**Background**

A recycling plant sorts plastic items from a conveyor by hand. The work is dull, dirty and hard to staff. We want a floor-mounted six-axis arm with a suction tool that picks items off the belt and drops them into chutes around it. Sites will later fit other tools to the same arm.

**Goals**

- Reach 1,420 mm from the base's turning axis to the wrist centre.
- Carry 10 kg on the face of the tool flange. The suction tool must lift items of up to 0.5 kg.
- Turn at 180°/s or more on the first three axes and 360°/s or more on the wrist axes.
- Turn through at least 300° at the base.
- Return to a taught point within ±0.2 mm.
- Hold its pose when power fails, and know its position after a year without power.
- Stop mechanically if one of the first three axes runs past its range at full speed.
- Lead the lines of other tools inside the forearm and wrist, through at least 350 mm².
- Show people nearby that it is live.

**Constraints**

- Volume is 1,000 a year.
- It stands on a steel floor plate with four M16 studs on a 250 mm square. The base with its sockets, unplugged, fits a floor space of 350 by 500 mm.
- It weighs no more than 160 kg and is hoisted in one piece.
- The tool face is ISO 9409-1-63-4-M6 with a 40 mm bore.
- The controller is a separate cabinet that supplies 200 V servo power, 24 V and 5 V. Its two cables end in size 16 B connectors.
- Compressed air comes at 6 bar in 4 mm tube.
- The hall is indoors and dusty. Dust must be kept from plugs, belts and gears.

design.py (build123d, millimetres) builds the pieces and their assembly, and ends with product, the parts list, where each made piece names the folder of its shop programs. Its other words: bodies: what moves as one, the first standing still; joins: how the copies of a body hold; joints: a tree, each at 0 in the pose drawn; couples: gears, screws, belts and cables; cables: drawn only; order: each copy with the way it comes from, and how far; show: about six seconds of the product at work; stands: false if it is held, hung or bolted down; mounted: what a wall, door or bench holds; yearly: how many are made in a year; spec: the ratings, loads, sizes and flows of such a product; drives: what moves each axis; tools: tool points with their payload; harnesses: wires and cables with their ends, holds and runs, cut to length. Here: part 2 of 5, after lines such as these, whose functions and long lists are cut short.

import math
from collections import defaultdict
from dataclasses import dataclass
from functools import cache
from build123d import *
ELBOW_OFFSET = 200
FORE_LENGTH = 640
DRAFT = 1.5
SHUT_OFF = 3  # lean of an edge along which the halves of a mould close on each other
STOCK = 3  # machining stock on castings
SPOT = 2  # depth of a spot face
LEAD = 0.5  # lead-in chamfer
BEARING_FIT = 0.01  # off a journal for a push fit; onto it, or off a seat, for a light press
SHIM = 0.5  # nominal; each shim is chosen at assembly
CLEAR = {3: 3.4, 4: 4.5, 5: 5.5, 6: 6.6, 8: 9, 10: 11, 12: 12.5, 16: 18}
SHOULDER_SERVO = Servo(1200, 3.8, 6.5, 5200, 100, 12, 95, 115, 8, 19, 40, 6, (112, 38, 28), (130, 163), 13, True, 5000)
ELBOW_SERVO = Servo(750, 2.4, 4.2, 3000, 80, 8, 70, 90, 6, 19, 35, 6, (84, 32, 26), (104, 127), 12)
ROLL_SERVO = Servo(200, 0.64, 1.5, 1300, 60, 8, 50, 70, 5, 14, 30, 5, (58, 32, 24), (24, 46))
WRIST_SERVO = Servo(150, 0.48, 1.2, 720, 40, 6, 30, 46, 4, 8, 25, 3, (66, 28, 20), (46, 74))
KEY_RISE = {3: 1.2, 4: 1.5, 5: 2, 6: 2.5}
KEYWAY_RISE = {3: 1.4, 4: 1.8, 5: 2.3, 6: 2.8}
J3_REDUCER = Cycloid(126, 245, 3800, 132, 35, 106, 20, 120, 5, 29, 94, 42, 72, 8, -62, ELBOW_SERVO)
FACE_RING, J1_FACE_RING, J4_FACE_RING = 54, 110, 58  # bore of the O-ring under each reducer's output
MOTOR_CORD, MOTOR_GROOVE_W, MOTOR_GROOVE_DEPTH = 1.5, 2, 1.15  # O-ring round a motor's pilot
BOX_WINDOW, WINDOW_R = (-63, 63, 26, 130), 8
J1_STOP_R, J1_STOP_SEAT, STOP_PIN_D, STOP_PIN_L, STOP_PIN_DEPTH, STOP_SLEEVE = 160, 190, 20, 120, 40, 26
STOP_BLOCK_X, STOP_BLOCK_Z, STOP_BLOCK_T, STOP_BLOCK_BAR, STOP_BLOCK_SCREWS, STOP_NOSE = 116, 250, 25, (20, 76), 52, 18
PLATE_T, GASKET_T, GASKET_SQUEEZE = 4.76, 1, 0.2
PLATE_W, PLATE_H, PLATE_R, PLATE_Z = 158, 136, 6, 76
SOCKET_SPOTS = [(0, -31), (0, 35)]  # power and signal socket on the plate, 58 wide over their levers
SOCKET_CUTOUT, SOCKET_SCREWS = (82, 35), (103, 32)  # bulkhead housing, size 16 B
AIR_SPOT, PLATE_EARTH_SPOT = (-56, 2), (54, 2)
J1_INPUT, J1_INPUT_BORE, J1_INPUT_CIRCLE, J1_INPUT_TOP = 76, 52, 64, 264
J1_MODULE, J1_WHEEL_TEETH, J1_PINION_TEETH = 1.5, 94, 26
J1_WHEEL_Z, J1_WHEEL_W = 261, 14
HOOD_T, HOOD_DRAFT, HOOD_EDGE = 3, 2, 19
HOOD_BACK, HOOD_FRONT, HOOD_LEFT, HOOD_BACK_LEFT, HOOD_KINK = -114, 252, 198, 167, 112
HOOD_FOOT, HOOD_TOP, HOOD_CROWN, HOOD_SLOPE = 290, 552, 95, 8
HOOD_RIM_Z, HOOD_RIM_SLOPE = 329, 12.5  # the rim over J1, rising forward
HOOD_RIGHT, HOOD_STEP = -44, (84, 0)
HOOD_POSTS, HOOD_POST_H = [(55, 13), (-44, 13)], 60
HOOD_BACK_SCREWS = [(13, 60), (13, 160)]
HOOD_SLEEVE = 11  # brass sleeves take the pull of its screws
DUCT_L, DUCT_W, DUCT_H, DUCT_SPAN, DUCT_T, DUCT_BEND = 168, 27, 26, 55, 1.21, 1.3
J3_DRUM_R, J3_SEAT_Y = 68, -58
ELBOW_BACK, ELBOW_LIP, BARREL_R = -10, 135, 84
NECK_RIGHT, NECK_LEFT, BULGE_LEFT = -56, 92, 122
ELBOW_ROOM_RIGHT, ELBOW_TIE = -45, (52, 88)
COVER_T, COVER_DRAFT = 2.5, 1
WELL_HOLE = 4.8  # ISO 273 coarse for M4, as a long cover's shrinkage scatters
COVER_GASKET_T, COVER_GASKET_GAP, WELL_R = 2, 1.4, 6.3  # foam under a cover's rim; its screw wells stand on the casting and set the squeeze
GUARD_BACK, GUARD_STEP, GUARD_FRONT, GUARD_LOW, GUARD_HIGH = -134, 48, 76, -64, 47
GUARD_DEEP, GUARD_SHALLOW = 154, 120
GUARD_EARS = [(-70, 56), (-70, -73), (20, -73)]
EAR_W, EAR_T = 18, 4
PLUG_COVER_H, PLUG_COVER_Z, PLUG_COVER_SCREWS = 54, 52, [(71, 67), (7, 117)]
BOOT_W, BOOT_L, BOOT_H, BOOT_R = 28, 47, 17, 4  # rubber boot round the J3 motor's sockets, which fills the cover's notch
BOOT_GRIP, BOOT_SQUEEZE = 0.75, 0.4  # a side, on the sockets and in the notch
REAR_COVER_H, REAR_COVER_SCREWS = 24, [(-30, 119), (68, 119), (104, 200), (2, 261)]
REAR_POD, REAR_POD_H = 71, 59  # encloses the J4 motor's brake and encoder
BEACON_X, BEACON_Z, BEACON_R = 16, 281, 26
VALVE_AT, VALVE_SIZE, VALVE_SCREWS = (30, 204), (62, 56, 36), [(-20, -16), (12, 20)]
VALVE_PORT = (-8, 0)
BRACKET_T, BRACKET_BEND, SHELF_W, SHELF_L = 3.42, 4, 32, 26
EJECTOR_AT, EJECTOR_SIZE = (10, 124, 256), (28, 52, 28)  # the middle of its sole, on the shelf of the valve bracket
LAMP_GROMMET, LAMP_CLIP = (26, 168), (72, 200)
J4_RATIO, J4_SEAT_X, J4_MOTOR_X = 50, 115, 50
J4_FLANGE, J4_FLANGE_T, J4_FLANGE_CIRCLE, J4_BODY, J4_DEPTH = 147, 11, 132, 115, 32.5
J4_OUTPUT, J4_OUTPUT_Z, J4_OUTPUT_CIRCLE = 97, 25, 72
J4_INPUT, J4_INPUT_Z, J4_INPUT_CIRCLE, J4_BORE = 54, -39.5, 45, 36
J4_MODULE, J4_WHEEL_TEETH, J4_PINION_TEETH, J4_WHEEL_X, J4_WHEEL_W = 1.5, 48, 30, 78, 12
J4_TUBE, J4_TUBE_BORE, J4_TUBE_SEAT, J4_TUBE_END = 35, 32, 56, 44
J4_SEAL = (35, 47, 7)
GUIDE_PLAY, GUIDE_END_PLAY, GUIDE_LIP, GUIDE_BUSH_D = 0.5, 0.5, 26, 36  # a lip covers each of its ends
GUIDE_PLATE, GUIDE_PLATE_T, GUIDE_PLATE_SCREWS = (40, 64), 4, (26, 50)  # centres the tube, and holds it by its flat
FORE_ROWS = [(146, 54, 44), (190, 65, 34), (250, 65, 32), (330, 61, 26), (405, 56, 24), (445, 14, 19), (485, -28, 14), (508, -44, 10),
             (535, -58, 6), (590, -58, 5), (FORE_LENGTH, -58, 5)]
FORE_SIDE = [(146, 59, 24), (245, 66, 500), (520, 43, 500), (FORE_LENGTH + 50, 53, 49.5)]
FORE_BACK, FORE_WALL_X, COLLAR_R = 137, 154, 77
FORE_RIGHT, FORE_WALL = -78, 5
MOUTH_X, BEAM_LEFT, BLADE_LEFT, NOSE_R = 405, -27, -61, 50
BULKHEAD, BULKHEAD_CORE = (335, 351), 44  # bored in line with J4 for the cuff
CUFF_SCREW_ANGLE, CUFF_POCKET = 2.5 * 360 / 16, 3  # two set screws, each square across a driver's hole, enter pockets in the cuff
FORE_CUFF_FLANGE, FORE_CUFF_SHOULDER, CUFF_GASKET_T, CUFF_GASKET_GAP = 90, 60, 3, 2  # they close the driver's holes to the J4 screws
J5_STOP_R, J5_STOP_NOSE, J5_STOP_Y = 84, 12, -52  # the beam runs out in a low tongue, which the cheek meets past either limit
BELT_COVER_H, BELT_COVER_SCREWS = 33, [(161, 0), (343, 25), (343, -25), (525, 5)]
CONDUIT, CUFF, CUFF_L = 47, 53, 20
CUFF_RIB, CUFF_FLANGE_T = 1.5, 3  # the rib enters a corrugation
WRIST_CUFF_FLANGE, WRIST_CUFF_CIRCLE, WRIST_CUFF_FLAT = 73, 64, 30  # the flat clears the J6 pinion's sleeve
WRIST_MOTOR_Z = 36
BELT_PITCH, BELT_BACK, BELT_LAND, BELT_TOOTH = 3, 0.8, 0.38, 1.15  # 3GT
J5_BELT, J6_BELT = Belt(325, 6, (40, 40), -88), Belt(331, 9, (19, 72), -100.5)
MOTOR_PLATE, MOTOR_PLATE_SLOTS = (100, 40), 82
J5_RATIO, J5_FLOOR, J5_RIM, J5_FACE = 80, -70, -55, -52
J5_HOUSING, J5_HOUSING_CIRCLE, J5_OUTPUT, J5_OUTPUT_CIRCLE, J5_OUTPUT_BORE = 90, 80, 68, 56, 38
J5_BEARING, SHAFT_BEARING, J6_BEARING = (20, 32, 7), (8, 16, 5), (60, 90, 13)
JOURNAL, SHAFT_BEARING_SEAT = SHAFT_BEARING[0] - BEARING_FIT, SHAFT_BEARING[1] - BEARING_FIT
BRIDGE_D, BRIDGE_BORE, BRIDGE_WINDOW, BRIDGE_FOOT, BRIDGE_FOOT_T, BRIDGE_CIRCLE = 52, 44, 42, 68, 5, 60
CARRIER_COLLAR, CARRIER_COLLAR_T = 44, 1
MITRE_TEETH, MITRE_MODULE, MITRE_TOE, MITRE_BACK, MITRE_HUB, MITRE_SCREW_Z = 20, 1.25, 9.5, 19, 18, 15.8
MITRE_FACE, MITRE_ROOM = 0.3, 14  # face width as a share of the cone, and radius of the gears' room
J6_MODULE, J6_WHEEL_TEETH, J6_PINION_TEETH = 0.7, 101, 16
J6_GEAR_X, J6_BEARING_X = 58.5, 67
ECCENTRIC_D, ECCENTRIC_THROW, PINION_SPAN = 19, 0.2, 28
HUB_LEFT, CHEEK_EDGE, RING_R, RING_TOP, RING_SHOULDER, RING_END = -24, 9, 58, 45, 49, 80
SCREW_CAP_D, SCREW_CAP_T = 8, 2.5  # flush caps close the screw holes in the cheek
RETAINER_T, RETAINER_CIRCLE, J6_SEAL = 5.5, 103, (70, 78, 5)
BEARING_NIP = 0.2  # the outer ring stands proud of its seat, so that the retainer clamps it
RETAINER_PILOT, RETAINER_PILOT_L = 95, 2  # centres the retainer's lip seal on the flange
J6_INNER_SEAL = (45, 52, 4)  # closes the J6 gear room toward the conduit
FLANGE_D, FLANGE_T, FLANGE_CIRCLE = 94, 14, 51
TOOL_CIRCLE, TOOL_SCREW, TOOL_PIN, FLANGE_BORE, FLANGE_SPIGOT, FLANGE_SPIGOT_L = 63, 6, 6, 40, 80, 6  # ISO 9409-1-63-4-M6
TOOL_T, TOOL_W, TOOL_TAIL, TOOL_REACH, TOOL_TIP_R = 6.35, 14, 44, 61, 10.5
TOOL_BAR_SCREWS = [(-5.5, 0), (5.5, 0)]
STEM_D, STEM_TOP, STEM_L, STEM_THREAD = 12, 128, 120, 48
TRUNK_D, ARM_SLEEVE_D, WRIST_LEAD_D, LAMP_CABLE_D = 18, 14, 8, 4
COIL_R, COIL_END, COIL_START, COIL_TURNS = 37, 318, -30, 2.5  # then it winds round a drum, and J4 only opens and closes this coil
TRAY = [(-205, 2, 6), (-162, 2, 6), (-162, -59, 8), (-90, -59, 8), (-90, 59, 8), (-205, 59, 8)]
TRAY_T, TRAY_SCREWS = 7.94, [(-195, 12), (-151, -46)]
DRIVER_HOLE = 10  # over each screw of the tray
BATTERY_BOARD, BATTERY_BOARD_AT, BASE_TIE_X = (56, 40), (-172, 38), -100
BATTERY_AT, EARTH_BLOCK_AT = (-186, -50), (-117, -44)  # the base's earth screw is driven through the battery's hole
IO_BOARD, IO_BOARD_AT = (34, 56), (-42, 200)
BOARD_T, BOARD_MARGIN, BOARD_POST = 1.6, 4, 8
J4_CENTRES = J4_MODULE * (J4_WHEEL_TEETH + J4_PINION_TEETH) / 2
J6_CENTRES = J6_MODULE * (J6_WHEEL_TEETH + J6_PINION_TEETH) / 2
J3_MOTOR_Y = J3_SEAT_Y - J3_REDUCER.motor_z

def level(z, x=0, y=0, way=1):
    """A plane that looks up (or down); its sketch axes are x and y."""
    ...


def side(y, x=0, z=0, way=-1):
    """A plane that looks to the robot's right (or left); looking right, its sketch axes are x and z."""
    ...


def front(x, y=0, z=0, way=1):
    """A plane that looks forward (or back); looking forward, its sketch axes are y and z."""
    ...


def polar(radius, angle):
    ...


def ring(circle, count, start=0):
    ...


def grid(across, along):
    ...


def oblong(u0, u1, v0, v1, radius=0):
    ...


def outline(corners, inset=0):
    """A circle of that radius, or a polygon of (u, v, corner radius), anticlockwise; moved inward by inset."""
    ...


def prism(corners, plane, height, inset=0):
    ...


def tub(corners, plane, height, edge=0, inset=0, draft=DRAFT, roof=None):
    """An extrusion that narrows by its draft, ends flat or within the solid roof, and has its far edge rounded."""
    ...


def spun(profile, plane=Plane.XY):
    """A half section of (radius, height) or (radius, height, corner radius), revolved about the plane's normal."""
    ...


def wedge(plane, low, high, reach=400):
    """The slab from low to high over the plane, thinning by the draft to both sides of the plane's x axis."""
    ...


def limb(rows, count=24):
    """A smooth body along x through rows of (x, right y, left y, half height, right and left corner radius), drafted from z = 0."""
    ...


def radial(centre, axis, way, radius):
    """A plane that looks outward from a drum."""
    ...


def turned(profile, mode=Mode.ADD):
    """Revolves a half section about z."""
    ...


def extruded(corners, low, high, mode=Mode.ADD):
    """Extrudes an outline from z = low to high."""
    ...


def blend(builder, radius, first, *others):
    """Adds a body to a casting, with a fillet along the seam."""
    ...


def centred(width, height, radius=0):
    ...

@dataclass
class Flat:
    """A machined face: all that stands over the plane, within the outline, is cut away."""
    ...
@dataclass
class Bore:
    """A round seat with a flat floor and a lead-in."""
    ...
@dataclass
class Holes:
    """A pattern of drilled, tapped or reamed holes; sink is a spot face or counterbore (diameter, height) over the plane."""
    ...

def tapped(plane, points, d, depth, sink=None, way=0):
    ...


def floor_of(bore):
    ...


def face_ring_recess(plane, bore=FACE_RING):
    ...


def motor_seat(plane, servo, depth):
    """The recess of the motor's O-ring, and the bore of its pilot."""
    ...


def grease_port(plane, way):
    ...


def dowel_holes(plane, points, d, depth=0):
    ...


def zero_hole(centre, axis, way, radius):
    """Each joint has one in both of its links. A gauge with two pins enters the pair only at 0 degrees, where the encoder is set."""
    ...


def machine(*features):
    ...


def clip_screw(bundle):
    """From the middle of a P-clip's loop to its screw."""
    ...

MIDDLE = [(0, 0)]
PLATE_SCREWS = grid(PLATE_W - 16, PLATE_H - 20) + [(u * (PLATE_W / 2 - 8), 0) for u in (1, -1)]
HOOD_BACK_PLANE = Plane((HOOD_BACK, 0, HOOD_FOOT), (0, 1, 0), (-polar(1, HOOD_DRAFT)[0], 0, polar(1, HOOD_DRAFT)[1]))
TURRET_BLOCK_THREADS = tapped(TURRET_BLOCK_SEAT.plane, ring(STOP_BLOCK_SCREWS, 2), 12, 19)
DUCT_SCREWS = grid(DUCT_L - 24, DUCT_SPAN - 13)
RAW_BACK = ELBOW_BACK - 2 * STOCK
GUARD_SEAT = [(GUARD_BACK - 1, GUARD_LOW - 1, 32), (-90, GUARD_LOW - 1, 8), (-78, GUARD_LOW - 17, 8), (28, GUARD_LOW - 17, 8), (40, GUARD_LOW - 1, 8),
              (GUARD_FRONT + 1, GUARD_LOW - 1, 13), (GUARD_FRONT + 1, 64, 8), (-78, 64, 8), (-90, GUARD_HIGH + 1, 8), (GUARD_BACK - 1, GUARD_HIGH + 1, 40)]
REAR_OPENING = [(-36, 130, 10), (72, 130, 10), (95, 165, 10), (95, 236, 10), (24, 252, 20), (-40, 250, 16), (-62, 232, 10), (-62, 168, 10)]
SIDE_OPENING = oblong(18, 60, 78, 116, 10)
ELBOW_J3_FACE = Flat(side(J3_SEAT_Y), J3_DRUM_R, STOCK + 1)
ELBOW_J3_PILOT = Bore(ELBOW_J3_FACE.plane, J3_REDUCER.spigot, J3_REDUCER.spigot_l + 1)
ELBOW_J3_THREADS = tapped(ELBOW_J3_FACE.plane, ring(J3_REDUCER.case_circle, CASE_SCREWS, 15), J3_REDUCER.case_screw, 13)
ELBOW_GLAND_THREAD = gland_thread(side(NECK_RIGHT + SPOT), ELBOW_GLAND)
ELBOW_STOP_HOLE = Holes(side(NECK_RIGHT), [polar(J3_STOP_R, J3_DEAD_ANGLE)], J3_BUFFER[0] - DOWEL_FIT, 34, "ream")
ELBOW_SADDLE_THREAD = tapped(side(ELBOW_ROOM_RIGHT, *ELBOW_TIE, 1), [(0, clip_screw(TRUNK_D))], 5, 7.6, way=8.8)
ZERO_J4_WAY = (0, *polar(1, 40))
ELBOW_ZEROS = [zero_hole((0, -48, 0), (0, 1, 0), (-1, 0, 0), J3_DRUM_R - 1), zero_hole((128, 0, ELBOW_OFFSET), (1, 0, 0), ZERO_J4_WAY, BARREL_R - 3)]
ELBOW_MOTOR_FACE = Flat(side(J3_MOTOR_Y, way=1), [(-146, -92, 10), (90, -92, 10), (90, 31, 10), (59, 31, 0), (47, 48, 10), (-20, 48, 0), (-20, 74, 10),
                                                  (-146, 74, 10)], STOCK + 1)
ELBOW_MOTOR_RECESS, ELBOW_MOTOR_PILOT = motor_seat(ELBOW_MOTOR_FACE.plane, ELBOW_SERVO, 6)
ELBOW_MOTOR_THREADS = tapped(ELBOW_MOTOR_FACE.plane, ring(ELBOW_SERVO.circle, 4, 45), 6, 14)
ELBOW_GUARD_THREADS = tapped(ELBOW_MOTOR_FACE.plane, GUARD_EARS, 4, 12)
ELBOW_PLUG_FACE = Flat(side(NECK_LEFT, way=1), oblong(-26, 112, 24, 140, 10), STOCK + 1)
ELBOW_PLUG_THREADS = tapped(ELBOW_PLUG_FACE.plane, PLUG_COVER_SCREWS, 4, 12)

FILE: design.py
ELBOW_VALVE_FACE = Flat(side(BULGE_LEFT, way=1), oblong(-20, 116, 144, 254, 10), STOCK + 1)
ELBOW_VALVE_THREADS = tapped(side(BULGE_LEFT, *VALVE_AT, 1), VALVE_SCREWS, 4, 12)
ELBOW_VALVE_PORT = Bore(side(BULGE_LEFT, VALVE_AT[0] + VALVE_PORT[0], VALVE_AT[1] + VALVE_PORT[1], 1), 30, 11, 0)
ELBOW_GROMMET_HOLE = Holes(ELBOW_VALVE_FACE.plane, [LAMP_GROMMET], 9, 11)
ELBOW_CLIP_THREAD = tapped(ELBOW_VALVE_FACE.plane, [(LAMP_CLIP[0] + clip_screw(LAMP_CABLE_D), LAMP_CLIP[1])], 5, 10)
ELBOW_J4_GREASE = tapped(ELBOW_VALVE_FACE.plane, [(86, 224), (86, 176)], 6, 19)
ELBOW_LIP_FACE = Flat(front(ELBOW_LIP, 0, ELBOW_OFFSET), BARREL_R, 2 * STOCK)
ELBOW_J4_RECESS = Bore(ELBOW_LIP_FACE.plane, J4_FLANGE + 2, ELBOW_LIP - J4_SEAT_X)
ELBOW_J4_PILOT = Bore(front(J4_SEAT_X, 0, ELBOW_OFFSET), J4_BODY, J4_DEPTH + 1)
ELBOW_J4_THREADS = tapped(ELBOW_J4_PILOT.plane, ring(J4_FLANGE_CIRCLE, 12), 5, 10.5)
ELBOW_REAR_FACE = Flat(front(ELBOW_BACK, way=-1), oblong(-96, 136, 76, 296, 10), 2 * STOCK + 1)
ELBOW_REAR_THREADS = tapped(ELBOW_REAR_FACE.plane, REAR_COVER_SCREWS, 4, 10)
ELBOW_INNER_FACE = Flat(front(J4_MOTOR_X, 0, ELBOW_OFFSET, -1), oblong(-60, 94, -32, 32, 10), STOCK + 1)
ELBOW_J4_MOTOR_RECESS, ELBOW_J4_MOTOR_PILOT = motor_seat(front(J4_MOTOR_X, J4_CENTRES, ELBOW_OFFSET, -1), ROLL_SERVO, 15)
ELBOW_J4_MOTOR_THREADS = tapped(ELBOW_J4_MOTOR_RECESS.plane, ring(ROLL_SERVO.circle, 4, 45), 5, 9.5)
ELBOW_SEAL_SEAT = Bore(ELBOW_INNER_FACE.plane, J4_SEAL[1], J4_SEAL[2])
ELBOW_TUBE_WAY = Bore(ELBOW_INNER_FACE.plane.offset(-J4_SEAL[2]), J4_TUBE + 3, 8, 0)
IO_BOARD_HOLES = grid(*(size - 2 * BOARD_MARGIN for size in IO_BOARD))
ELBOW_BOARD_THREADS = tapped(front(J4_MOTOR_X, *IO_BOARD_AT, -1), IO_BOARD_HOLES, 3, 7)
ELBOW_GUIDE_THREADS = tapped(ELBOW_INNER_FACE.plane, grid(*GUIDE_PLATE_SCREWS), 3, 7)
ELBOW_BEACON_FACE = Flat(level(BEACON_Z, BEACON_X), BEACON_R + 1, 4)
ELBOW_BEACON_THREAD = tapped(ELBOW_BEACON_FACE.plane, MIDDLE, 8, 19)
ELBOW_GREASE = grease_port(radial((0, -28, 0), (0, 1, 0), (polar(1, 150)[0], 0, polar(1, 150)[1]), J3_DRUM_R), 20)  # outlet


@cache
def elbow_casting():
    neck = [(RAW_BACK, 0, 10), (56, 0, 10), (82, 34, 24), (100, 140, 30), (100, ELBOW_OFFSET, 10), (RAW_BACK, ELBOW_OFFSET, 10)]
    overhang = [(RAW_BACK, 50, 6), (50, 50, 6), (62, 33, 6), (82, 33, 8), (100, 140, 30), (100, ELBOW_OFFSET, 10), (RAW_BACK, ELBOW_OFFSET, 10)]
    far = BULGE_LEFT + STOCK
    far_back = RAW_BACK + far * math.tan(math.radians(DRAFT))
    bulge = [side(0) * outline(oblong(RAW_BACK + 1, 126, 136, BEACON_Z, 9)), side(far) * outline(oblong(far_back + 1, 108, 150, 247, 9))]
    with BuildPart() as casting:
        add(spun([(0, -30), (BARREL_R, -30), (BARREL_R, 95, 200), (BARREL_R - 5, 150), (0, 150)], front(0, 0, ELBOW_OFFSET).rotated((180, 0, 0))))
        blend(casting, 8, Solid.make_loft(bulge, ruled=True))  # over the J4 motor
        add(wedge(Plane((0, 0, ELBOW_OFFSET), (0, 0, 1), (1, 0, 0)), RAW_BACK, ELBOW_LIP + 5), mode=Mode.INTERSECT)
        add([tub(neck, side(0), -NECK_RIGHT, 6), tub(overhang, side(0), -NECK_LEFT - STOCK)])
        add(tub(J3_DRUM_R, side(0), STOCK - J3_SEAT_Y))
        nose = [(50, 14, 6), (92, 24, 24), (142, 50, 22), (142, 94, 22), (70, 116, 6)]
        add([tub(nose, side(0), -NECK_RIGHT, 3), tub(nose, side(0), -J3_MOTOR_Y - STOCK, 3)])  # carries the J3 stop and the harness's gland
        add([tub(GUARD_SEAT, side(0), 6, 2), tub(GUARD_SEAT, side(0), -J3_MOTOR_Y - STOCK)])
    return casting.part


@cache
def elbow_cores():
    room = [(-46, 72, 8), (-26, 62, 8), (83, 62, 8), (83, 158, 6), (113, 158, 8), (113, 240, 8), (20, 268, 40), (-44, 264, 30), (-74, 220, 30), (-74, 180, 30), (-46, 140, 20)]
    with BuildPart() as wiring:
        wide = prism(room, front(ELBOW_BACK + 8), J4_MOTOR_X - STOCK - ELBOW_BACK - 8)
        add(wide.fillet(4, [e for face in wide.faces().filter_by(Axis.X) for e in face.edges()]))
        add(prism([(30, 74, 0), (78, 74, 8), (87, 128, 8), (30, 128, 0)], side(82), 82 - ELBOW_ROOM_RIGHT))
        add(prism([(60, 74, 0), (88, 70, 10), (108, 51, 12), (134, 54, 14), (134, 87, 14), (60, 110, 0)], side(-1), -1 - ELBOW_ROOM_RIGHT))  # way to the gland
        add(prism(REAR_OPENING, front(RAW_BACK - 2), 22))
        add(prism(SIDE_OPENING, side(NECK_LEFT + STOCK), 20))
    with BuildPart() as gears:
        seat, mouth = J4_BODY / 2 - STOCK, J4_FLANGE / 2 - 2
        add(spun([(0, 64), (seat, 64, 10), (seat, J4_SEAT_X + STOCK), (mouth, J4_SEAT_X + STOCK), (mouth, ELBOW_LIP + 7), (0, ELBOW_LIP + 7)], front(0, 0, ELBOW_OFFSET)))
        add(tub(oblong(20, 106, -37, 37, 12), front(64, 0, ELBOW_OFFSET), 34, 4))
        relief = spun([(0, 64), (BARREL_R - 8, 64, 8), (BARREL_R - 8, 97, 8), (0, 97)], front(0, 0, ELBOW_OFFSET))
        add(relief & prism(200, level(136), 200))
    with BuildPart() as drum:
        pilot, seat = ELBOW_SERVO.pilot / 2 - STOCK, J3_REDUCER.spigot / 2 - STOCK
        add(spun([(0, -J3_MOTOR_Y - STOCK), (pilot, -J3_MOTOR_Y - STOCK), (pilot, 17, 4), (seat, 17, 4), (seat, STOCK - J3_SEAT_Y), (0, STOCK - J3_SEAT_Y)], side(0)))
    return [wiring.part, gears.part, drum.part]


def make_elbow_housing():
    with BuildPart() as elbow:
        add(elbow_casting())
        add(elbow_cores(), mode=Mode.SUBTRACT)
        machine(ELBOW_J3_FACE, ELBOW_J3_PILOT, ELBOW_J3_THREADS, ELBOW_GLAND_THREAD, ELBOW_STOP_HOLE, ELBOW_SADDLE_THREAD, *ELBOW_ZEROS)
        machine(ELBOW_MOTOR_FACE, ELBOW_MOTOR_RECESS, ELBOW_MOTOR_PILOT, ELBOW_MOTOR_THREADS, ELBOW_GUARD_THREADS, ELBOW_PLUG_FACE, ELBOW_PLUG_THREADS)
        machine(ELBOW_VALVE_FACE, ELBOW_VALVE_THREADS, ELBOW_VALVE_PORT, ELBOW_GROMMET_HOLE, ELBOW_CLIP_THREAD, ELBOW_J4_GREASE)
        machine(ELBOW_LIP_FACE, ELBOW_J4_RECESS, ELBOW_J4_PILOT, ELBOW_J4_THREADS)
        machine(ELBOW_REAR_FACE, ELBOW_REAR_THREADS, ELBOW_INNER_FACE, ELBOW_J4_MOTOR_RECESS, ELBOW_J4_MOTOR_PILOT, ELBOW_J4_MOTOR_THREADS)
        machine(ELBOW_SEAL_SEAT, ELBOW_TUBE_WAY, ELBOW_BOARD_THREADS, ELBOW_GUIDE_THREADS, ELBOW_BEACON_FACE, ELBOW_BEACON_THREAD, ELBOW_GREASE)
    return elbow.part


# ---------------------------------------------------------------- forearm


def pitch_radius(teeth):
    return teeth * BELT_PITCH / (2 * math.pi)


def belt_centres(belt):
    """The distance between its pulleys at which the belt is taut."""
    small, large = map(pitch_radius, belt.pulleys)
    free = belt.teeth * BELT_PITCH - math.pi * (small + large)
    return (free + math.sqrt(free ** 2 - 8 * (large - small) ** 2)) / 4


def belt_angle(axis):
    x, z = WRIST_MOTORS_AT[axis == "J6"]
    return math.degrees(math.atan2(-z, FORE_LENGTH - x))


def fore_half(x):
    """The forearm's half height at x."""
    return (Face(outline(FORE_OUTLINE)) & Edge.make_line((x, 0), (x, 100))).edge().length if x > 175 else FORE_SIDE[0][1]


FORE_OUTLINE = [(x, -half, r) for x, half, r in FORE_SIDE] + FORE_SIDE[::-1]
WRIST_MOTORS_AT = [(FORE_LENGTH - math.sqrt(belt_centres(belt) ** 2 - WRIST_MOTOR_Z ** 2), way * WRIST_MOTOR_Z) for belt, way in ((J5_BELT, 1), (J6_BELT, -1))]
FORE_WINDOWS = [oblong(186, 248, -58, 58, 5), oblong(266, 324.5, -51, 51, 6), oblong(385, 455, -14, 14, 14)]
FORE_SIDE_FACE = Flat(side(FORE_RIGHT), oblong(140, FORE_LENGTH + 54, -68, 68), 6)
FORE_COVER_THREADS = tapped(FORE_SIDE_FACE.plane, BELT_COVER_SCREWS, 4, 11)
FORE_PLATE_THREADS = [tapped(side(FORE_RIGHT, *at), [(u * MOTOR_PLATE_SLOTS / 2, 0) for u in (1, -1)], 4, 11) for at in WRIST_MOTORS_AT]
FORE_UNIT_HOLES = Holes(side(FORE_RIGHT, FORE_LENGTH), ring(J5_HOUSING_CIRCLE, 8), CLEAR[3], J5_FLOOR - FORE_RIGHT + 1)
FORE_BRIDGE_THREADS = tapped(FORE_UNIT_HOLES.plane, ring(BRIDGE_CIRCLE, 3, belt_angle("J5")), 3, FORE_UNIT_HOLES.depth)
FORE_SPARE_THREAD = tapped(side(-50, 504, 28, 1), MIDDLE, 6, 12, (12, 14))  # for a user's cable clamp
FORE_NOSE_FACE = Flat(side(J5_RIM, FORE_LENGTH, way=1), NOSE_R + 2, 5)
FORE_UNIT_SEAT = Bore(FORE_NOSE_FACE.plane, J5_HOUSING, J5_RIM - J5_FLOOR)
FORE_BEARING_SEAT = Bore(side(J5_FLOOR, FORE_LENGTH, way=1), J5_BEARING[1], J5_FLOOR - FORE_RIGHT + 0.5)
FORE_BACK_FACE = Flat(front(FORE_BACK, way=-1), COLLAR_R + 2, 5)
FORE_PILOT = Bore(FORE_BACK_FACE.plane, J4_OUTPUT, J4_SEAT_X + J4_OUTPUT_Z - FORE_BACK)
FORE_RING_RECESS = face_ring_recess(floor_of(FORE_PILOT), J4_FACE_RING)
FORE_TUBE_SEAT = Bore(floor_of(FORE_RING_RECESS), J4_TUBE_SEAT, 9.5)
FORE_TUBE_WAY = Bore(floor_of(FORE_TUBE_SEAT), J4_TUBE_SEAT - 2, 8, 0)
# Screws take the 12 of the output's 16 places that lie clear of the beam, and a dowel one of the rest
J4_PLACES = ring(J4_OUTPUT_CIRCLE, 16, -5.5 * 360 / 16)
FORE_OUTPUT_HOLES = Holes(FORE_RING_RECESS.plane, J4_PLACES[:12], CLEAR[5], 18)
FORE_DOWELS = dowel_holes(FORE_RING_RECESS.plane, J4_PLACES[12:13], 6)
FORE_SCREW_SEAT = Flat(front(FORE_WALL_X), J4_OUTPUT_CIRCLE / 2 + 6, STOCK + 1)
FORE_DRIVER_HOLES = Holes(front(BULKHEAD[1]), FORE_OUTPUT_HOLES.points, DRIVER_HOLE, BULKHEAD[1] - BULKHEAD[0] + 1)
FORE_CUFF_FACE = Flat(front(BULKHEAD[0] + SPOT, way=-1), FORE_CUFF_SHOULDER / 2 + 2, SPOT + 2)
FORE_CUFF_SEAT = Bore(FORE_CUFF_FACE.plane, CUFF, BULKHEAD[1] - BULKHEAD[0] - SPOT + 0.5, 0)
CUFF_SCREW_X = (sum(BULKHEAD) + SPOT) / 2
FORE_CUFF_THREADS = [Holes(radial((CUFF_SCREW_X, 0, 0), (1, 0, 0), (0, *polar(1, way * CUFF_SCREW_ANGLE)), 65), MIDDLE, 6, 41, "tap") for way in (1, -1)]
FORE_CLIP_THREAD = tapped(side(FORE_RIGHT, COIL_END + clip_screw(WRIST_LEAD_D)), MIDDLE, 5, J5_FLOOR - FORE_RIGHT + 2)
FORE_ZEROS = [zero_hole((142, 0, 0), (1, 0, 0), ZERO_J4_WAY, COLLAR_R), zero_hole((FORE_LENGTH, -74, 0), (0, 1, 0), (0, 0, -1), NOSE_R + 0.5)]


@cache
def forearm_casting():
    rows = [(x, FORE_RIGHT - 4.5, min(left, BLADE_LEFT) if x > 530 else left, fore_half(x), 2, r) for x, left, r in FORE_ROWS]
    with BuildPart() as casting:
        add(limb(rows, 36))
        add([tub(oblong(MOUTH_X, 600, BEAM_LEFT, 200, 22), level(0), way * 80, draft=-DRAFT) for way in (1, -1)], mode=Mode.SUBTRACT)  # the mouth
        collar = spun([(0, 125), (COLLAR_R, 125), (COLLAR_R, 147, 10), (50, 196), (0, 196)], front(0))
        add(collar & wedge(front(0), FORE_BACK - 4.5, 300))
        add(prism(NOSE_R + 0.5, side(-40, FORE_LENGTH), 60) & wedge(side(0, FORE_LENGTH), -J5_RIM - 4, 4 - FORE_RIGHT))
        tip, (length, half) = FORE_LENGTH - J5_STOP_R + J5_STOP_NOSE / polar(1, 15)[1], polar(115, 15)
        tongue = tub([(tip - length, -half, 6), (tip, 0, J5_STOP_NOSE + 1), (tip - length, half, 6)], side(BLADE_LEFT - 3), BLADE_LEFT - 3 - J5_STOP_Y - 0.5, 4, draft=8)
        add(tongue & wedge(side(0, FORE_LENGTH), -J5_STOP_Y, 100))
        for way, threads in zip((1, -1), FORE_CUFF_THREADS):  # seats square to the cuff's set screws
            dimple = tub(6, level(way * 48, CUFF_SCREW_X, threads.plane.origin.Y), way * 20, draft=-10)
            add(dimple & prism(30, threads.plane, 30), mode=Mode.SUBTRACT)
    return casting.part


@cache
def forearm_cores():
    rows = [(max(x, FORE_WALL_X + STOCK) if x < 300 else BULKHEAD[0], J5_FLOOR, left - FORE_WALL, fore_half(x) - FORE_WALL, 4, r - FORE_WALL) for x, left, r in FORE_ROWS[:4]]
    with BuildPart() as core:
        add(limb(rows, 10))
        add([prism(window, side(-60), 26) for window in FORE_WINDOWS[:2]])
        add(prism(BULKHEAD_CORE / 2, front(BULKHEAD[1]), -25))
        add(Solid.make_loft([front(BULKHEAD[1]) * outline(oblong(-30, 53, -50, 50, 21)), front(MOUTH_X + 30) * outline(oblong(-24, 48, -45, 45, 21))], ruled=True))
    with BuildPart() as beam:
        hollow = prism([(BULKHEAD[1] + 5, -49, 8), (482, -37, 12), (482, 37, 12), (BULKHEAD[1] + 5, 49, 8)], side(-38), 33)
        add(hollow.fillet(5, [e for face in hollow.faces().filter_by(Axis.Y) for e in face.edges()]))
        add(prism(FORE_WINDOWS[2], side(-60), 26))
    return [core.part, beam.part]


def make_forearm():
    with BuildPart() as forearm:
        add(forearm_casting())
        add(forearm_cores(), mode=Mode.SUBTRACT)
        machine(FORE_SIDE_FACE, FORE_COVER_THREADS, *FORE_PLATE_THREADS, FORE_UNIT_HOLES, FORE_BRIDGE_THREADS)
        machine(FORE_NOSE_FACE, FORE_UNIT_SEAT, FORE_BEARING_SEAT, FORE_SPARE_THREAD, FORE_CLIP_THREAD, *FORE_ZEROS)
        machine(FORE_BACK_FACE, FORE_PILOT, FORE_RING_RECESS, FORE_TUBE_SEAT, FORE_TUBE_WAY, FORE_OUTPUT_HOLES, FORE_DOWELS, FORE_SCREW_SEAT)
        machine(FORE_CUFF_FACE, FORE_CUFF_SEAT, FORE_DRIVER_HOLES, *FORE_CUFF_THREADS)
    return forearm.part


# ---------------------------------------------------------------- wrist body

WRIST_HUB_FACE = Flat(side(J5_FACE - 1.5), NOSE_R + 2.5, 6)
WRIST_PILOT = Bore(WRIST_HUB_FACE.plane, J5_OUTPUT, 1.5)

WRIST_COLLAR_RECESS = Bore(floor_of(WRIST_PILOT), CARRIER_COLLAR + 1, CARRIER_COLLAR_T, 0)
WRIST_MITRE_POCKET = Flat(side(MITRE_ROOM - J6_CENTRES), [(-15, -14.5, 7), (24, -14.5, 13), (24, 14.5, 13), (-15, 14.5, 7)], MITRE_ROOM - J6_CENTRES - J5_FACE)
WRIST_HUB_HOLES = Holes(side(J5_FACE + 19, way=1), ring(J5_OUTPUT_CIRCLE, 6, 30), CLEAR[4], 20, sink=(SCREW_CAP_D, 10))
WRIST_DOWEL = dowel_holes(floor_of(WRIST_PILOT), [(-J5_OUTPUT_CIRCLE / 2, 0)], 4)
WRIST_LOCK_THREAD = tapped(side(HUB_LEFT - 3, 30, ECCENTRIC_THROW, 1), MIDDLE, 4, 7, (SCREW_CAP_D, 4))
WRIST_RING_FACE = Flat(front(RING_END - BEARING_NIP), oblong(-62, 62, -62, 62), 6)
WRIST_RETAINER_SEAT = Bore(WRIST_RING_FACE.plane, RETAINER_PILOT, RETAINER_PILOT_L + BEARING_NIP, 0.3)
WRIST_BEARING_SEAT = Bore(floor_of(WRIST_RETAINER_SEAT), J6_BEARING[1], J6_BEARING[2] - BEARING_NIP - WRIST_RETAINER_SEAT.depth)
WRIST_GEAR_ROOM = Bore(front(J6_BEARING_X), 80, J6_BEARING_X - J6_GEAR_X + 1, 0)
WRIST_CUFF_RECESS = Bore(front(J6_GEAR_X - 1), WRIST_CUFF_FLANGE + 1, CUFF_FLANGE_T, 0)
WRIST_CUFF_RING_RECESS = Bore(floor_of(WRIST_CUFF_RECESS), CUFF + 2 * MOTOR_GROOVE_W, MOTOR_GROOVE_DEPTH, 0)
WRIST_CUFF_SEAT = Bore(floor_of(WRIST_CUFF_RING_RECESS), CUFF, CUFF_L - CUFF_FLANGE_T, 0.3)
WRIST_CUFF_THREADS = tapped(floor_of(WRIST_CUFF_RECESS), ring(WRIST_CUFF_CIRCLE, 5), 3, 6)
ECCENTRIC_STEP = MITRE_BACK + SHAFT_BEARING[2] + PINION_SPAN
WRIST_SHAFT_BORE = Holes(front(ECCENTRIC_STEP, -J6_CENTRES, ECCENTRIC_THROW), MIDDLE, ECCENTRIC_D, ECCENTRIC_STEP - MITRE_BACK, "ream", (ECCENTRIC_D + 2, RING_END - ECCENTRIC_STEP))
WRIST_RETAINER_THREADS = tapped(WRIST_RING_FACE.plane, ring(RETAINER_CIRCLE, 8, 22.5), 3, 8)
WRIST_GREASE = [grease_port(level(way * 49.5, -7, -39, way), 40) for way in (-1, 1)]  # J5 and the mitre gears
WRIST_GREASE += [grease_port(level(way * RING_R, 63, 0, way), 20) for way in (-1, 1)]  # the J6 gears
WRIST_ZEROS = [zero_hole((0, -47, 0), (0, 1, 0), (0, 0, -1), NOSE_R), zero_hole((74, 0, 0), (1, 0, 0), (0, 0, -1), RING_R)]


@cache
def wrist_casting():
    with BuildPart() as casting:
        cheek = prism([(-NOSE_R, -56, 49), (90, -38, 6), (90, 38, 6), (-NOSE_R, 56, 49)], side(HUB_LEFT + 0.5), 36)
        add(cheek.fillet(CHEEK_EDGE, cheek.faces().sort_by(Axis.Y)[-1].edges()))
        add(wedge(side(0), -HUB_LEFT, RING_R - 1), mode=Mode.INTERSECT)
        rim = spun([(0, RING_TOP - 0.5), (WRIST_CUFF_FLANGE / 2, RING_TOP - 0.5, 30), (RING_R, RING_SHOULDER, 14), (RING_R, 100), (0, 100)], front(0))
        blend(casting, 5, rim & wedge(front(0), RING_TOP, 200))
        add(wedge(front(0), -100, RING_END + 4), mode=Mode.INTERSECT)
    return casting.part


def make_wrist_body():
    with BuildPart() as wrist:
        add(wrist_casting())
        machine(WRIST_HUB_FACE, WRIST_PILOT, WRIST_COLLAR_RECESS, WRIST_MITRE_POCKET, WRIST_HUB_HOLES, WRIST_DOWEL, WRIST_RING_FACE, WRIST_SHAFT_BORE)
        machine(WRIST_BEARING_SEAT, WRIST_GEAR_ROOM, WRIST_CUFF_RECESS, WRIST_CUFF_RING_RECESS, WRIST_CUFF_SEAT, WRIST_CUFF_THREADS)
        machine(WRIST_RETAINER_SEAT, WRIST_RETAINER_THREADS, WRIST_LOCK_THREAD, *WRIST_GREASE, *WRIST_ZEROS)
    return wrist.part


# ---------------------------------------------------------------- moulded covers


def hood_body(inset):
    """The shoulder cover's outside, or with an inset its inside, before its rim and right side are trimmed."""
    plan = [(HOOD_BACK, -130, 32), (HOOD_FRONT, -130, 32), (HOOD_FRONT, HOOD_LEFT, 31), (HOOD_KINK, HOOD_LEFT, 150), (HOOD_BACK, HOOD_BACK_LEFT, 36)]
    fall = (300 - HOOD_CROWN) * math.tan(math.radians(HOOD_SLOPE))
    roof = prism([(-200, 200, 0), (300, 200, 0), (300, HOOD_TOP - fall, 0), (HOOD_CROWN, HOOD_TOP, 300), (-200, HOOD_TOP, 0)], side(300), 600, inset)
    return tub(plan, level(HOOD_FOOT), 280, HOOD_EDGE - inset, inset, HOOD_DRAFT, roof)


HOOD_RIM = Plane((0, 0, HOOD_RIM_Z), (0, 1, 0), (-polar(1, HOOD_RIM_SLOPE)[1], 0, polar(1, HOOD_RIM_SLOPE)[0]))
HOOD_TOP_HOLES = Holes(level(HOOD_TOP), HOOD_POSTS, HOOD_SLEEVE, HOOD_T + 1)
HOOD_BACK_HOLES = Holes(HOOD_BACK_PLANE, HOOD_BACK_SCREWS, HOOD_SLEEVE, HOOD_T + 1)


def hood_opening():
    x, y = HOOD_STEP
    plan = [(-200, -200, 0), (300, -200, 0), (300, HOOD_RIGHT + 2, 0), (x + 4, HOOD_RIGHT + 2, 4), (x + 4, y + 2, 16), (-200, y + 2, 0)]
    return tub(plan, level(HOOD_TOP + 10), HOOD_FOOT - HOOD_TOP - 10, draft=SHUT_OFF)


@cache
def hood_moulding():
    with BuildPart() as hood:
        add(hood_body(0))
        add(hood_body(HOOD_T), mode=Mode.SUBTRACT)
        split(bisect_by=HOOD_RIM)
        add(hood_opening(), mode=Mode.SUBTRACT)
    return hood.part


def make_shoulder_cover():
    with BuildPart() as hood:
        add(hood_moulding())
        machine(HOOD_TOP_HOLES, HOOD_BACK_HOLES)
    return hood.part


@dataclass
class Cap:
    """A cover whose screw wells stand on z = 0, with its rim on a gasket of that width; a pod (corners, height) may rise from its roof."""
    corners: list
    height: float
    edge: float
    screws: list
    gasket: float
    pod: tuple = None

    def body(self, inset):
        body = tub(self.corners, level(0), self.height - inset, self.edge - inset, inset, COVER_DRAFT)
        if not self.pod:
            return body
        pod = tub(self.pod[0], level(0), self.pod[1] - inset, self.edge - inset, inset, COVER_DRAFT)
        both = body.fuse(pod)
        return both.fillet(1.5 + inset, new_edges(body, pod, combined=both))


COVER_RIM = level(COVER_GASKET_GAP)


def make_cap(cap):
    taper = cap.height * math.tan(math.radians(COVER_DRAFT))
    with BuildPart() as cover:
        add(cap.body(0))
        add(cap.body(COVER_T), mode=Mode.SUBTRACT)
        split(bisect_by=COVER_RIM)
        with Locations(*cap.screws):
            add(spun([(0, 0), (WELL_R, 0), (WELL_R + taper, cap.height - 1), (0, cap.height - 1)]))
            add(spun([(0, 0), (WELL_HOLE / 2, 0), (WELL_HOLE / 2, COVER_T), (4.5, COVER_T), (4.5 + taper, cap.height), (0, cap.height)]), mode=Mode.SUBTRACT)
    return cover.part


def make_cap_gasket(cap):
    """A frame under the rim, with an ear round each screw well to keep it in place."""
    rim = outline(cap.corners)
    with BuildPart() as gasket:
        with BuildSketch():
            add(Face(rim, [outline(cap.corners, cap.gasket)]))
            for well in map(Vector, cap.screws):
                outward = rim.closest_points(well)[0] - well
                SlotCenterPoint(well + outward, well, 2 * WELL_R + 6)
            add(Face(rim), mode=Mode.INTERSECT)
            with Locations(*cap.screws):
                Circle(WELL_R + 0.1, mode=Mode.SUBTRACT)
        extrude(amount=COVER_GASKET_T)
    return gasket.part


def flipped(points):
    """An outline as seen from its other side."""
    return [(u, -v, *rest) for u, v, *rest in points[::-1]]


BELT_COVER = Cap(FORE_OUTLINE, BELT_COVER_H, 11, BELT_COVER_SCREWS, 3)
PLUG_COVER = Cap(flipped([(-8, PLUG_COVER_Z, 7), (84, PLUG_COVER_Z, 10), (92, 132, 14), (-8, 132, 10)]), PLUG_COVER_H, 5, flipped(PLUG_COVER_SCREWS), 15)
REAR_COVER = Cap(flipped([(-48, 104, 12), (86, 104, 12), (86, 140, 8), (119, 156, 10), (119, 243, 12), (20, 276, 50), (-47, 271, 36), (-80, 222, 36), (-80, 178, 36),
                          (-48, 134, 10)]), REAR_COVER_H, 6, flipped(REAR_COVER_SCREWS), 9,
                 (flipped([(J4_CENTRES + u, ELBOW_OFFSET + v, r) for u, v, r in centred(REAR_POD, REAR_POD, 16)]), REAR_POD_H))


def make_belt_cover():
    return make_cap(BELT_COVER)


def make_belt_cover_gasket():
    return make_cap_gasket(BELT_COVER)


def boot_outline(start):
    """In the elbow's x and y, from that far before the housing's face."""
    left, right, end = ELBOW_SERVO.socket_shift - BOOT_W / 2, ELBOW_SERVO.socket_shift + BOOT_W / 2, BOOT_L
    lean = BOOT_L * math.tan(math.radians(SHUT_OFF))
    return [(left - lean, start, 0), (right + lean, start, 0), (right, end, BOOT_R), (left, end, BOOT_R)]


def plug_notch():
    """Where the boot of the J3 motor's sockets stands in the cover's wall."""
    return prism(boot_outline(0), side(6 - PLUG_COVER_Z), 6 + ELBOW_SERVO.flange / 2 + BOOT_H - PLUG_COVER_Z)


def make_socket_boot():
    """It stands on the J3 motor, grips both sockets, and is squeezed between the housing and the notch of the plug cover."""
    with BuildPart() as boot:
        add(prism(boot_outline(0), level(0), BOOT_H, -BOOT_SQUEEZE))
        for behind, (name, wide, thick, deep) in zip(ELBOW_SERVO.sockets, plugs(ELBOW_SERVO)):
            socket = level(0, ELBOW_SERVO.socket_shift, J3_MOTOR_Y + behind - NECK_LEFT)
            add(prism(socket_shell(wide, thick), socket, BOOT_H, BOOT_GRIP), mode=Mode.SUBTRACT)
    return boot.part


def make_plug_cover():
    with BuildPart() as cover:
        add(make_cap(PLUG_COVER))
        add(plug_notch(), mode=Mode.SUBTRACT)
    return cover.part


def make_plug_cover_gasket():
    (left, _, _), (right, _, _) = boot_outline(0)[:2]
    with BuildPart() as gasket:
        add(make_cap_gasket(PLUG_COVER))
        extruded(flipped(oblong(left, right, 0, ELBOW_SERVO.flange / 2 + BOOT_H)), 0, COVER_GASKET_T, Mode.SUBTRACT)  # closes round the boot
    return gasket.part


def make_rear_cover_gasket():
    return make_cap_gasket(REAR_COVER)


def make_rear_cover():
    with BuildPart() as cover:
        add(make_cap(REAR_COVER))
        add(tub(GUIDE_BUSH_D / 2, level(REAR_COVER_H, 0, -ELBOW_OFFSET), -COVER_T, draft=COVER_DRAFT), mode=Mode.SUBTRACT)  # seat of the guide bush
    return cover.part


def guard_body(inset):
    deep = [(GUARD_BACK, GUARD_LOW, 31), (GUARD_STEP, GUARD_LOW, 14), (GUARD_STEP, GUARD_HIGH, 14), (GUARD_BACK, GUARD_HIGH, 39)]
    shallow = oblong(-40, GUARD_FRONT, GUARD_LOW, GUARD_HIGH, 12)
    return tub(flipped(deep), level(0), GUARD_DEEP - inset, 10 - inset, inset, COVER_DRAFT).fuse(
        tub(flipped(shallow), level(0), GUARD_SHALLOW - inset, 5 - inset, inset, COVER_DRAFT))


def guard_openings():
    """Room for the housing, and a cooling gap."""
    return [tub(oblong(-17, 100, -100, -29), level(-1), 200, draft=-SHUT_OFF), tub(oblong(-4, 100, -100, -12, 8), level(42), 200, draft=-SHUT_OFF)]


def make_motor_guard():
    with BuildPart() as guard:
        add(guard_body(0))
        with BuildSketch():
            for u, v in flipped(GUARD_EARS):
                with Locations((u, v - math.copysign(6, v))):
                    RectangleRounded(EAR_W, 28, 6)
                with Locations((u, v)):
                    Circle(CLEAR[4] / 2, mode=Mode.SUBTRACT)
        extrude(amount=EAR_T)
        add(guard_body(COVER_T), mode=Mode.SUBTRACT)
        add(guard_openings(), mode=Mode.SUBTRACT)
    return guard.part


# ---------------------------------------------------------------- sheet pieces

PLATE_OUTLINE = centred(PLATE_W, PLATE_H, PLATE_R)
PLATE_SOCKET_THREADS = [(x + u, y + v) for x, y in SOCKET_SPOTS for u, v in grid(*SOCKET_SCREWS)]


def make_connector_plate():
    with BuildPart() as plate:
        with BuildSketch():
            RectangleRounded(PLATE_W, PLATE_H, PLATE_R)
            with Locations(*PLATE_SCREWS):
                Circle(CLEAR[5] / 2, mode=Mode.SUBTRACT)
            with Locations(*SOCKET_SPOTS):
                RectangleRounded(*SOCKET_CUTOUT, 3, mode=Mode.SUBTRACT)
            with Locations(*PLATE_SOCKET_THREADS):
                Circle(2, mode=Mode.SUBTRACT)
            with Locations(AIR_SPOT):
                Circle(6, mode=Mode.SUBTRACT)
            with Locations(PLATE_EARTH_SPOT):
                Circle(2.5, mode=Mode.SUBTRACT)
        extrude(amount=PLATE_T)
    return plate.part


def make_plate_gasket():
    left, right, low, high = BOX_WINDOW
    with BuildPart() as gasket:
        with BuildSketch():
            RectangleRounded(PLATE_W, PLATE_H, PLATE_R)
            with Locations((0, (low + high) / 2 - PLATE_Z)):
                RectangleRounded(right - left, high - low, WINDOW_R, mode=Mode.SUBTRACT)
            with Locations(*PLATE_SCREWS):
                Circle(CLEAR[5] / 2, mode=Mode.SUBTRACT)
        extrude(amount=GASKET_T)
    return gasket.part


BATTERY_BOARD_HOLES = grid(*(size - 2 * BOARD_MARGIN for size in BATTERY_BOARD))
EARTH_BLOCK_HOLES = ring(42, 2)
TRAY_THREADS = {5: [(BASE_TIE_X, clip_screw(TRUNK_D))], 4: [(EARTH_BLOCK_AT[0] + u, EARTH_BLOCK_AT[1] + v) for u, v in EARTH_BLOCK_HOLES],
                3: [(BATTERY_BOARD_AT[0] + u, BATTERY_BOARD_AT[1] + v) for u, v in BATTERY_BOARD_HOLES]}


def make_harness_tray():
    with BuildPart() as tray:
        extruded(TRAY, 0, TRAY_T)
        for d, points in TRAY_THREADS.items():
            with Locations(*points):
                Hole(d / 2)
        with Locations(*TRAY_SCREWS):
            Hole(CLEAR[5] / 2)
    return tray.part


def make_cable_cover():
    """A hat section along y, over the harness on the lower arm."""
    span, half, t, r = DUCT_SPAN / 2, DUCT_W / 2, DUCT_T, DUCT_BEND
    one_side = [(half - t, DUCT_H - t, r), (half - t, 0, r + t), (span, 0, 0), (span, t, 0), (half, t, r), (half, DUCT_H, r + t)]
    with BuildPart() as cover:
        add(prism(one_side + [(-u, v, radius) for u, v, radius in one_side[::-1]], side(DUCT_L / 2), DUCT_L))
        with Locations(*[(v, u, t) for u, v in DUCT_SCREWS]):
            Hole(CLEAR[4] / 2)
    return cover.part


def make_motor_plate():
    with BuildPart() as plate:
        with BuildSketch():
            RectangleRounded(*MOTOR_PLATE, 8)
            Circle(WRIST_SERVO.pilot / 2 + 0.15, mode=Mode.SUBTRACT)
            with PolarLocations(WRIST_SERVO.circle / 2, 4, 45):
                Circle(WRIST_SERVO.screw / 2, mode=Mode.SUBTRACT)
            with GridLocations(MOTOR_PLATE_SLOTS, 0, 2, 1):
                SlotOverall(12, 4.8, mode=Mode.SUBTRACT)  # to slip the belt on and tighten it
        extrude(amount=PLATE_T)
    return plate.part


EJECTOR_SCREWS = [(-8, 20), (8, 20)]
SHELF_X, SHELF_TOP = EJECTOR_AT[0] - VALVE_AT[0], EJECTOR_AT[2] - VALVE_AT[1]
SHELF_HOLES = Holes(side(SHELF_TOP, SHELF_X, BULGE_LEFT + BRACKET_T - EJECTOR_AT[1], 1), flipped(EJECTOR_SCREWS), CLEAR[4], BRACKET_T + 1)


def bracket_web():
    """The part that lies under the valve, up to the start of the bend."""
    left, right, top = SHELF_X - SHELF_W / 2, SHELF_X + SHELF_W / 2, SHELF_TOP - BRACKET_T - BRACKET_BEND
    with BuildSketch() as web:
        add(Face(outline([(left, -27, 5), (34, -27, 5), (34, 30, 5), (right, 30, 4), (right, top, 0), (left, top, 0)])))
        with Locations(*VALVE_SCREWS):
            Circle(CLEAR[4] / 2, mode=Mode.SUBTRACT)
        with Locations(VALVE_PORT):
            Circle(14, mode=Mode.SUBTRACT)
    return web.sketch


def make_valve_bracket():
    t, r, top = BRACKET_T, BRACKET_BEND, SHELF_TOP
    shelf = [(top - t - r - 1, 0, 0), (top - t, 0, r), (top - t, -SHELF_L, 0), (top, -SHELF_L, 0), (top, t, r + t), (top - t - r - 1, t, 0)]
    with BuildPart() as bracket:
        extrude(bracket_web(), t, dir=(0, 0, 1))
        add(prism(shelf, front(SHELF_X - SHELF_W / 2), SHELF_W))
        fillet(bracket.edges().filter_by(Axis.Y).group_by(Axis.Z)[0], 3)
        machine(SHELF_HOLES)
    return bracket.part


STOP_BLOCK_HOLES = Holes(front(STOP_BLOCK_BAR[0] - 6, 0, STOP_BLOCK_T / 2), TURRET_BLOCK_THREADS.points, CLEAR[12], STOP_BLOCK_BAR[0] - 5, sink=(20, 6))  # the pin passes the heads
STOP_BLOCK = oblong(0, J1_STOP_R + 10 - STOP_BLOCK_X, -STOP_BLOCK_BAR[1] / 2, STOP_BLOCK_BAR[1] / 2)
STOP_BLOCK_SHOULDERS = [Flat(front(STOP_BLOCK_BAR[0], 0, STOP_BLOCK_T / 2), oblong(*sorted((way * STOP_NOSE / 2, way * 50)), -24, 24, 10), 40) for way in (1, -1)]


def make_stop_block():
    with BuildPart() as block:
        extruded(STOP_BLOCK, 0, STOP_BLOCK_T)
        machine(*STOP_BLOCK_SHOULDERS, STOP_BLOCK_HOLES)
    return block.part


def make_tool_plate():
    with BuildPart() as plate:
        with BuildSketch() as bar:
            with Locations(((TOOL_REACH - TOOL_TAIL) / 2, 0)):
                RectangleRounded(TOOL_REACH + TOOL_TAIL, TOOL_W, 4)
            with Locations((TOOL_REACH, 0)):
                Circle(TOOL_TIP_R)
            fillet(bar.vertices().filter_by_position(Axis.X, TOOL_REACH - TOOL_TIP_R, TOOL_REACH), 12)
            with Locations((TOOL_REACH, 0)):
                Circle(CLEAR[STEM_D] / 2, mode=Mode.SUBTRACT)
            with Locations(*TOOL_BAR_SCREWS):
                Circle(CLEAR[4] / 2, mode=Mode.SUBTRACT)
        extrude(amount=TOOL_T)
    return plate.part


def make_board(size, holes):
    with BuildPart() as board:
        with BuildSketch():
            Rectangle(*size)
            with Locations(*holes):
                Circle(1.6, mode=Mode.SUBTRACT)
        extrude(amount=BOARD_T)
    return board.part


def make_battery_board():
    return make_board(BATTERY_BOARD, BATTERY_BOARD_HOLES)


def make_valve_board():
    return make_board(IO_BOARD, IO_BOARD_HOLES)


# ---------------------------------------------------------------- turned pieces and gears


@dataclass
class Round:
    """A turned piece that stands on z = 0: its outside and its bore as steps of (diameter, up to z), with broken edges."""
    outer: list
    inner: list = ()
    lead: float = LEAD
    root: float = 0  # a bevel in the corner where it steps down

    @property
    def length(self):
        return self.outer[-1][1]

    def chain(self, steps, way):
        points = [(steps[0][0] / 2 - way * self.lead, 0), (steps[0][0] / 2, self.lead)]
        for (d, z), (following, _) in zip(steps, steps[1:]):
            edge = round(min(self.lead, abs(following - d) / 5), 1)
            if (following - d) * way > 0:
                points += [(d / 2, z), (following / 2 - way * edge, z), (following / 2, z + edge)]
            else:
                points += [(d / 2, z - edge), (d / 2 - way * edge, z), (following / 2 + way * self.root, z), (following / 2, z + self.root)]
        return [*dict.fromkeys(points), (steps[-1][0] / 2, self.length - self.lead), (steps[-1][0] / 2 - way * self.lead, self.length)]

    def section(self):
        return self.chain(self.outer, 1) + (self.chain(self.inner, -1)[::-1] if self.inner else [(0, self.length), (0, 0)])


# The teeth are hobbed thin enough to bear what hardening moves them. At J1 and J4 the reducer divides that play, and at J6 the eccentric takes it out.
BACKLASH = 0.06  # of the module


@dataclass
class Teeth:
    """Involute spur teeth of 20 degrees from z = low to high, one of them on x."""
    module: float
    count: int
    low: float
    high: float
    backlash: float = BACKLASH

    @property
    def outside(self):
        return self.module * (self.count + 2)

    def solids(self):
        pitch, pressure = self.module * self.count / 2, math.radians(20)
        base, root, tip = pitch * math.cos(pressure), pitch - 1.25 * self.module, pitch + 1.1 * self.module

        def flank(radius):
            roll = math.acos(min(base / radius, 1))
            half = (math.pi / 2 + self.backlash) / self.count - math.tan(pressure) + pressure + math.tan(roll) - roll
            return Vector(radius * math.cos(half), radius * math.sin(half))

        start = max(base, root + 0.2 * self.module)
        upper = [flank(radius) for radius in (root, start, (start + tip) / 2, tip)]
        lower = [Vector(p.X, -p.Y) for p in upper]
        far = Vector(tip + self.module, 0)
        edges = [Edge.make_line(lower[0], upper[0])]
        for points in (upper, lower):
            edges += [Edge.make_line(*points[:2]), Edge.make_three_point_arc(*points[1:]), Edge.make_line(points[-1], far)]
        gap = Solid.extrude(Face(Wire(edges)), (0, 0, self.high - self.low))
        return [Pos(0, 0, self.low) * Rot(0, 0, 360 * (k + 0.5) / self.count) * gap for k in range(self.count)]


def make_round(blank, *features):
    with BuildPart() as piece:
        turned(blank.section())
        machine(*features)
    return piece.part


def set_screw_hole(z, outside, bore, d):
    return tapped(front(outside / 2, 0, z), MIDDLE, d, (outside - bore) / 2 + 2)


def key_seat(shaft, key, low, high, way=1):
    """DIN 6885, on x or -x."""
    return Flat(front(way * (shaft / 2 + KEY_RISE[key] - key), way=way), oblong(-key / 2, key / 2, low, high, key / 2), key)


def keyway(shaft, key, low, high):
    """DIN 6885, in a hub, on x."""
    extruded(oblong(0, shaft / 2 + KEYWAY_RISE[key], -key / 2, key / 2), low, high, Mode.SUBTRACT)


@dataclass
class Recess:
    """A groove in a bore."""
    d: float
    low: float
    high: float

    def solids(self):
        return [prism(self.d / 2, level(self.low), self.high - self.low)]


J1_WHEEL_GEAR = Teeth(J1_MODULE, J1_WHEEL_TEETH, 0, J1_WHEEL_W)
J1_WHEEL = Round([(J1_WHEEL_GEAR.outside, J1_WHEEL_W)], [(J1_INPUT, J1_INPUT_TOP - J1_WHEEL_Z), (J1_INPUT_BORE, J1_WHEEL_W)])
J1_WHEEL_HOLES = Holes(level(J1_WHEEL_W - 5.5), ring(J1_INPUT_CIRCLE, 6), CLEAR[5], 7, sink=(9.5, 5.5))
J1_PINION_GEAR = Teeth(J1_MODULE, J1_PINION_TEETH, 20, 37)
J1_PINION = Round([(34, J1_PINION_GEAR.low), (J1_PINION_GEAR.outside, J1_PINION_GEAR.high)], [(SHOULDER_SERVO.shaft, J1_PINION_GEAR.high)])
J1_PINION_SCREW = set_screw_hole(9, 34, SHOULDER_SERVO.shaft, 5)
J4_WHEEL_GEAR = Teeth(J4_MODULE, J4_WHEEL_TEETH, 0, J4_WHEEL_W)
J4_WHEEL = Round([(J4_WHEEL_GEAR.outside, J4_WHEEL_W)], [(J4_INPUT, J4_WHEEL_X - J4_SEAT_X - J4_INPUT_Z), (J4_BORE, J4_WHEEL_W)])
J4_WHEEL_HOLES = Holes(level(J4_WHEEL_W - 3.5), ring(J4_INPUT_CIRCLE, 6), CLEAR[4], 7, sink=(7.5, 3.5))
J4_PINION_GEAR = Teeth(J4_MODULE, J4_PINION_TEETH, 11, 25)
J4_PINION = Round([(28, J4_PINION_GEAR.low), (J4_PINION_GEAR.outside, J4_PINION_GEAR.high)], [(ROLL_SERVO.shaft, J4_PINION_GEAR.high)])
J4_PINION_SCREW = set_screw_hole(5.5, 28, ROLL_SERVO.shaft, 5)
PINION_Z = 4  # from the motor's flange to the shoulder of its shaft
J6_WHEEL_GEAR = Teeth(J6_MODULE, J6_WHEEL_TEETH, 0, 7.5)
J6_WHEEL = Round([(J6_WHEEL_GEAR.outside, J6_WHEEL_GEAR.high), (67, J6_BEARING_X - J6_GEAR_X), (J6_BEARING[0] - BEARING_FIT, 17)],
                 [J6_INNER_SEAL[1:], (FLANGE_BORE, 17)], 0.3)
J6_WHEEL_THREADS = tapped(level(J6_WHEEL.length), ring(FLANGE_CIRCLE, 6, 30), 4, 10)
PINION_SHAFT_STEP = J6_GEAR_X - 1.5 - MITRE_TOE
J6_PINION_GEAR = Teeth(J6_MODULE, J6_PINION_TEETH, PINION_SHAFT_STEP + 1, PINION_SHAFT_STEP + 9.3)
PINION_SHAFT = Round([(JOURNAL, PINION_SHAFT_STEP), (10, J6_PINION_GEAR.low), (J6_PINION_GEAR.outside, J6_PINION_GEAR.high)], lead=0.3)
MITRE_KEY_SEAT = (-3, MITRE_BACK - SHIM - MITRE_TOE + 1.5)  # the cutter runs out past the key's square end
PINION_SHAFT_KEY = key_seat(SHAFT_BEARING[0], 3, *MITRE_KEY_SEAT, -1)
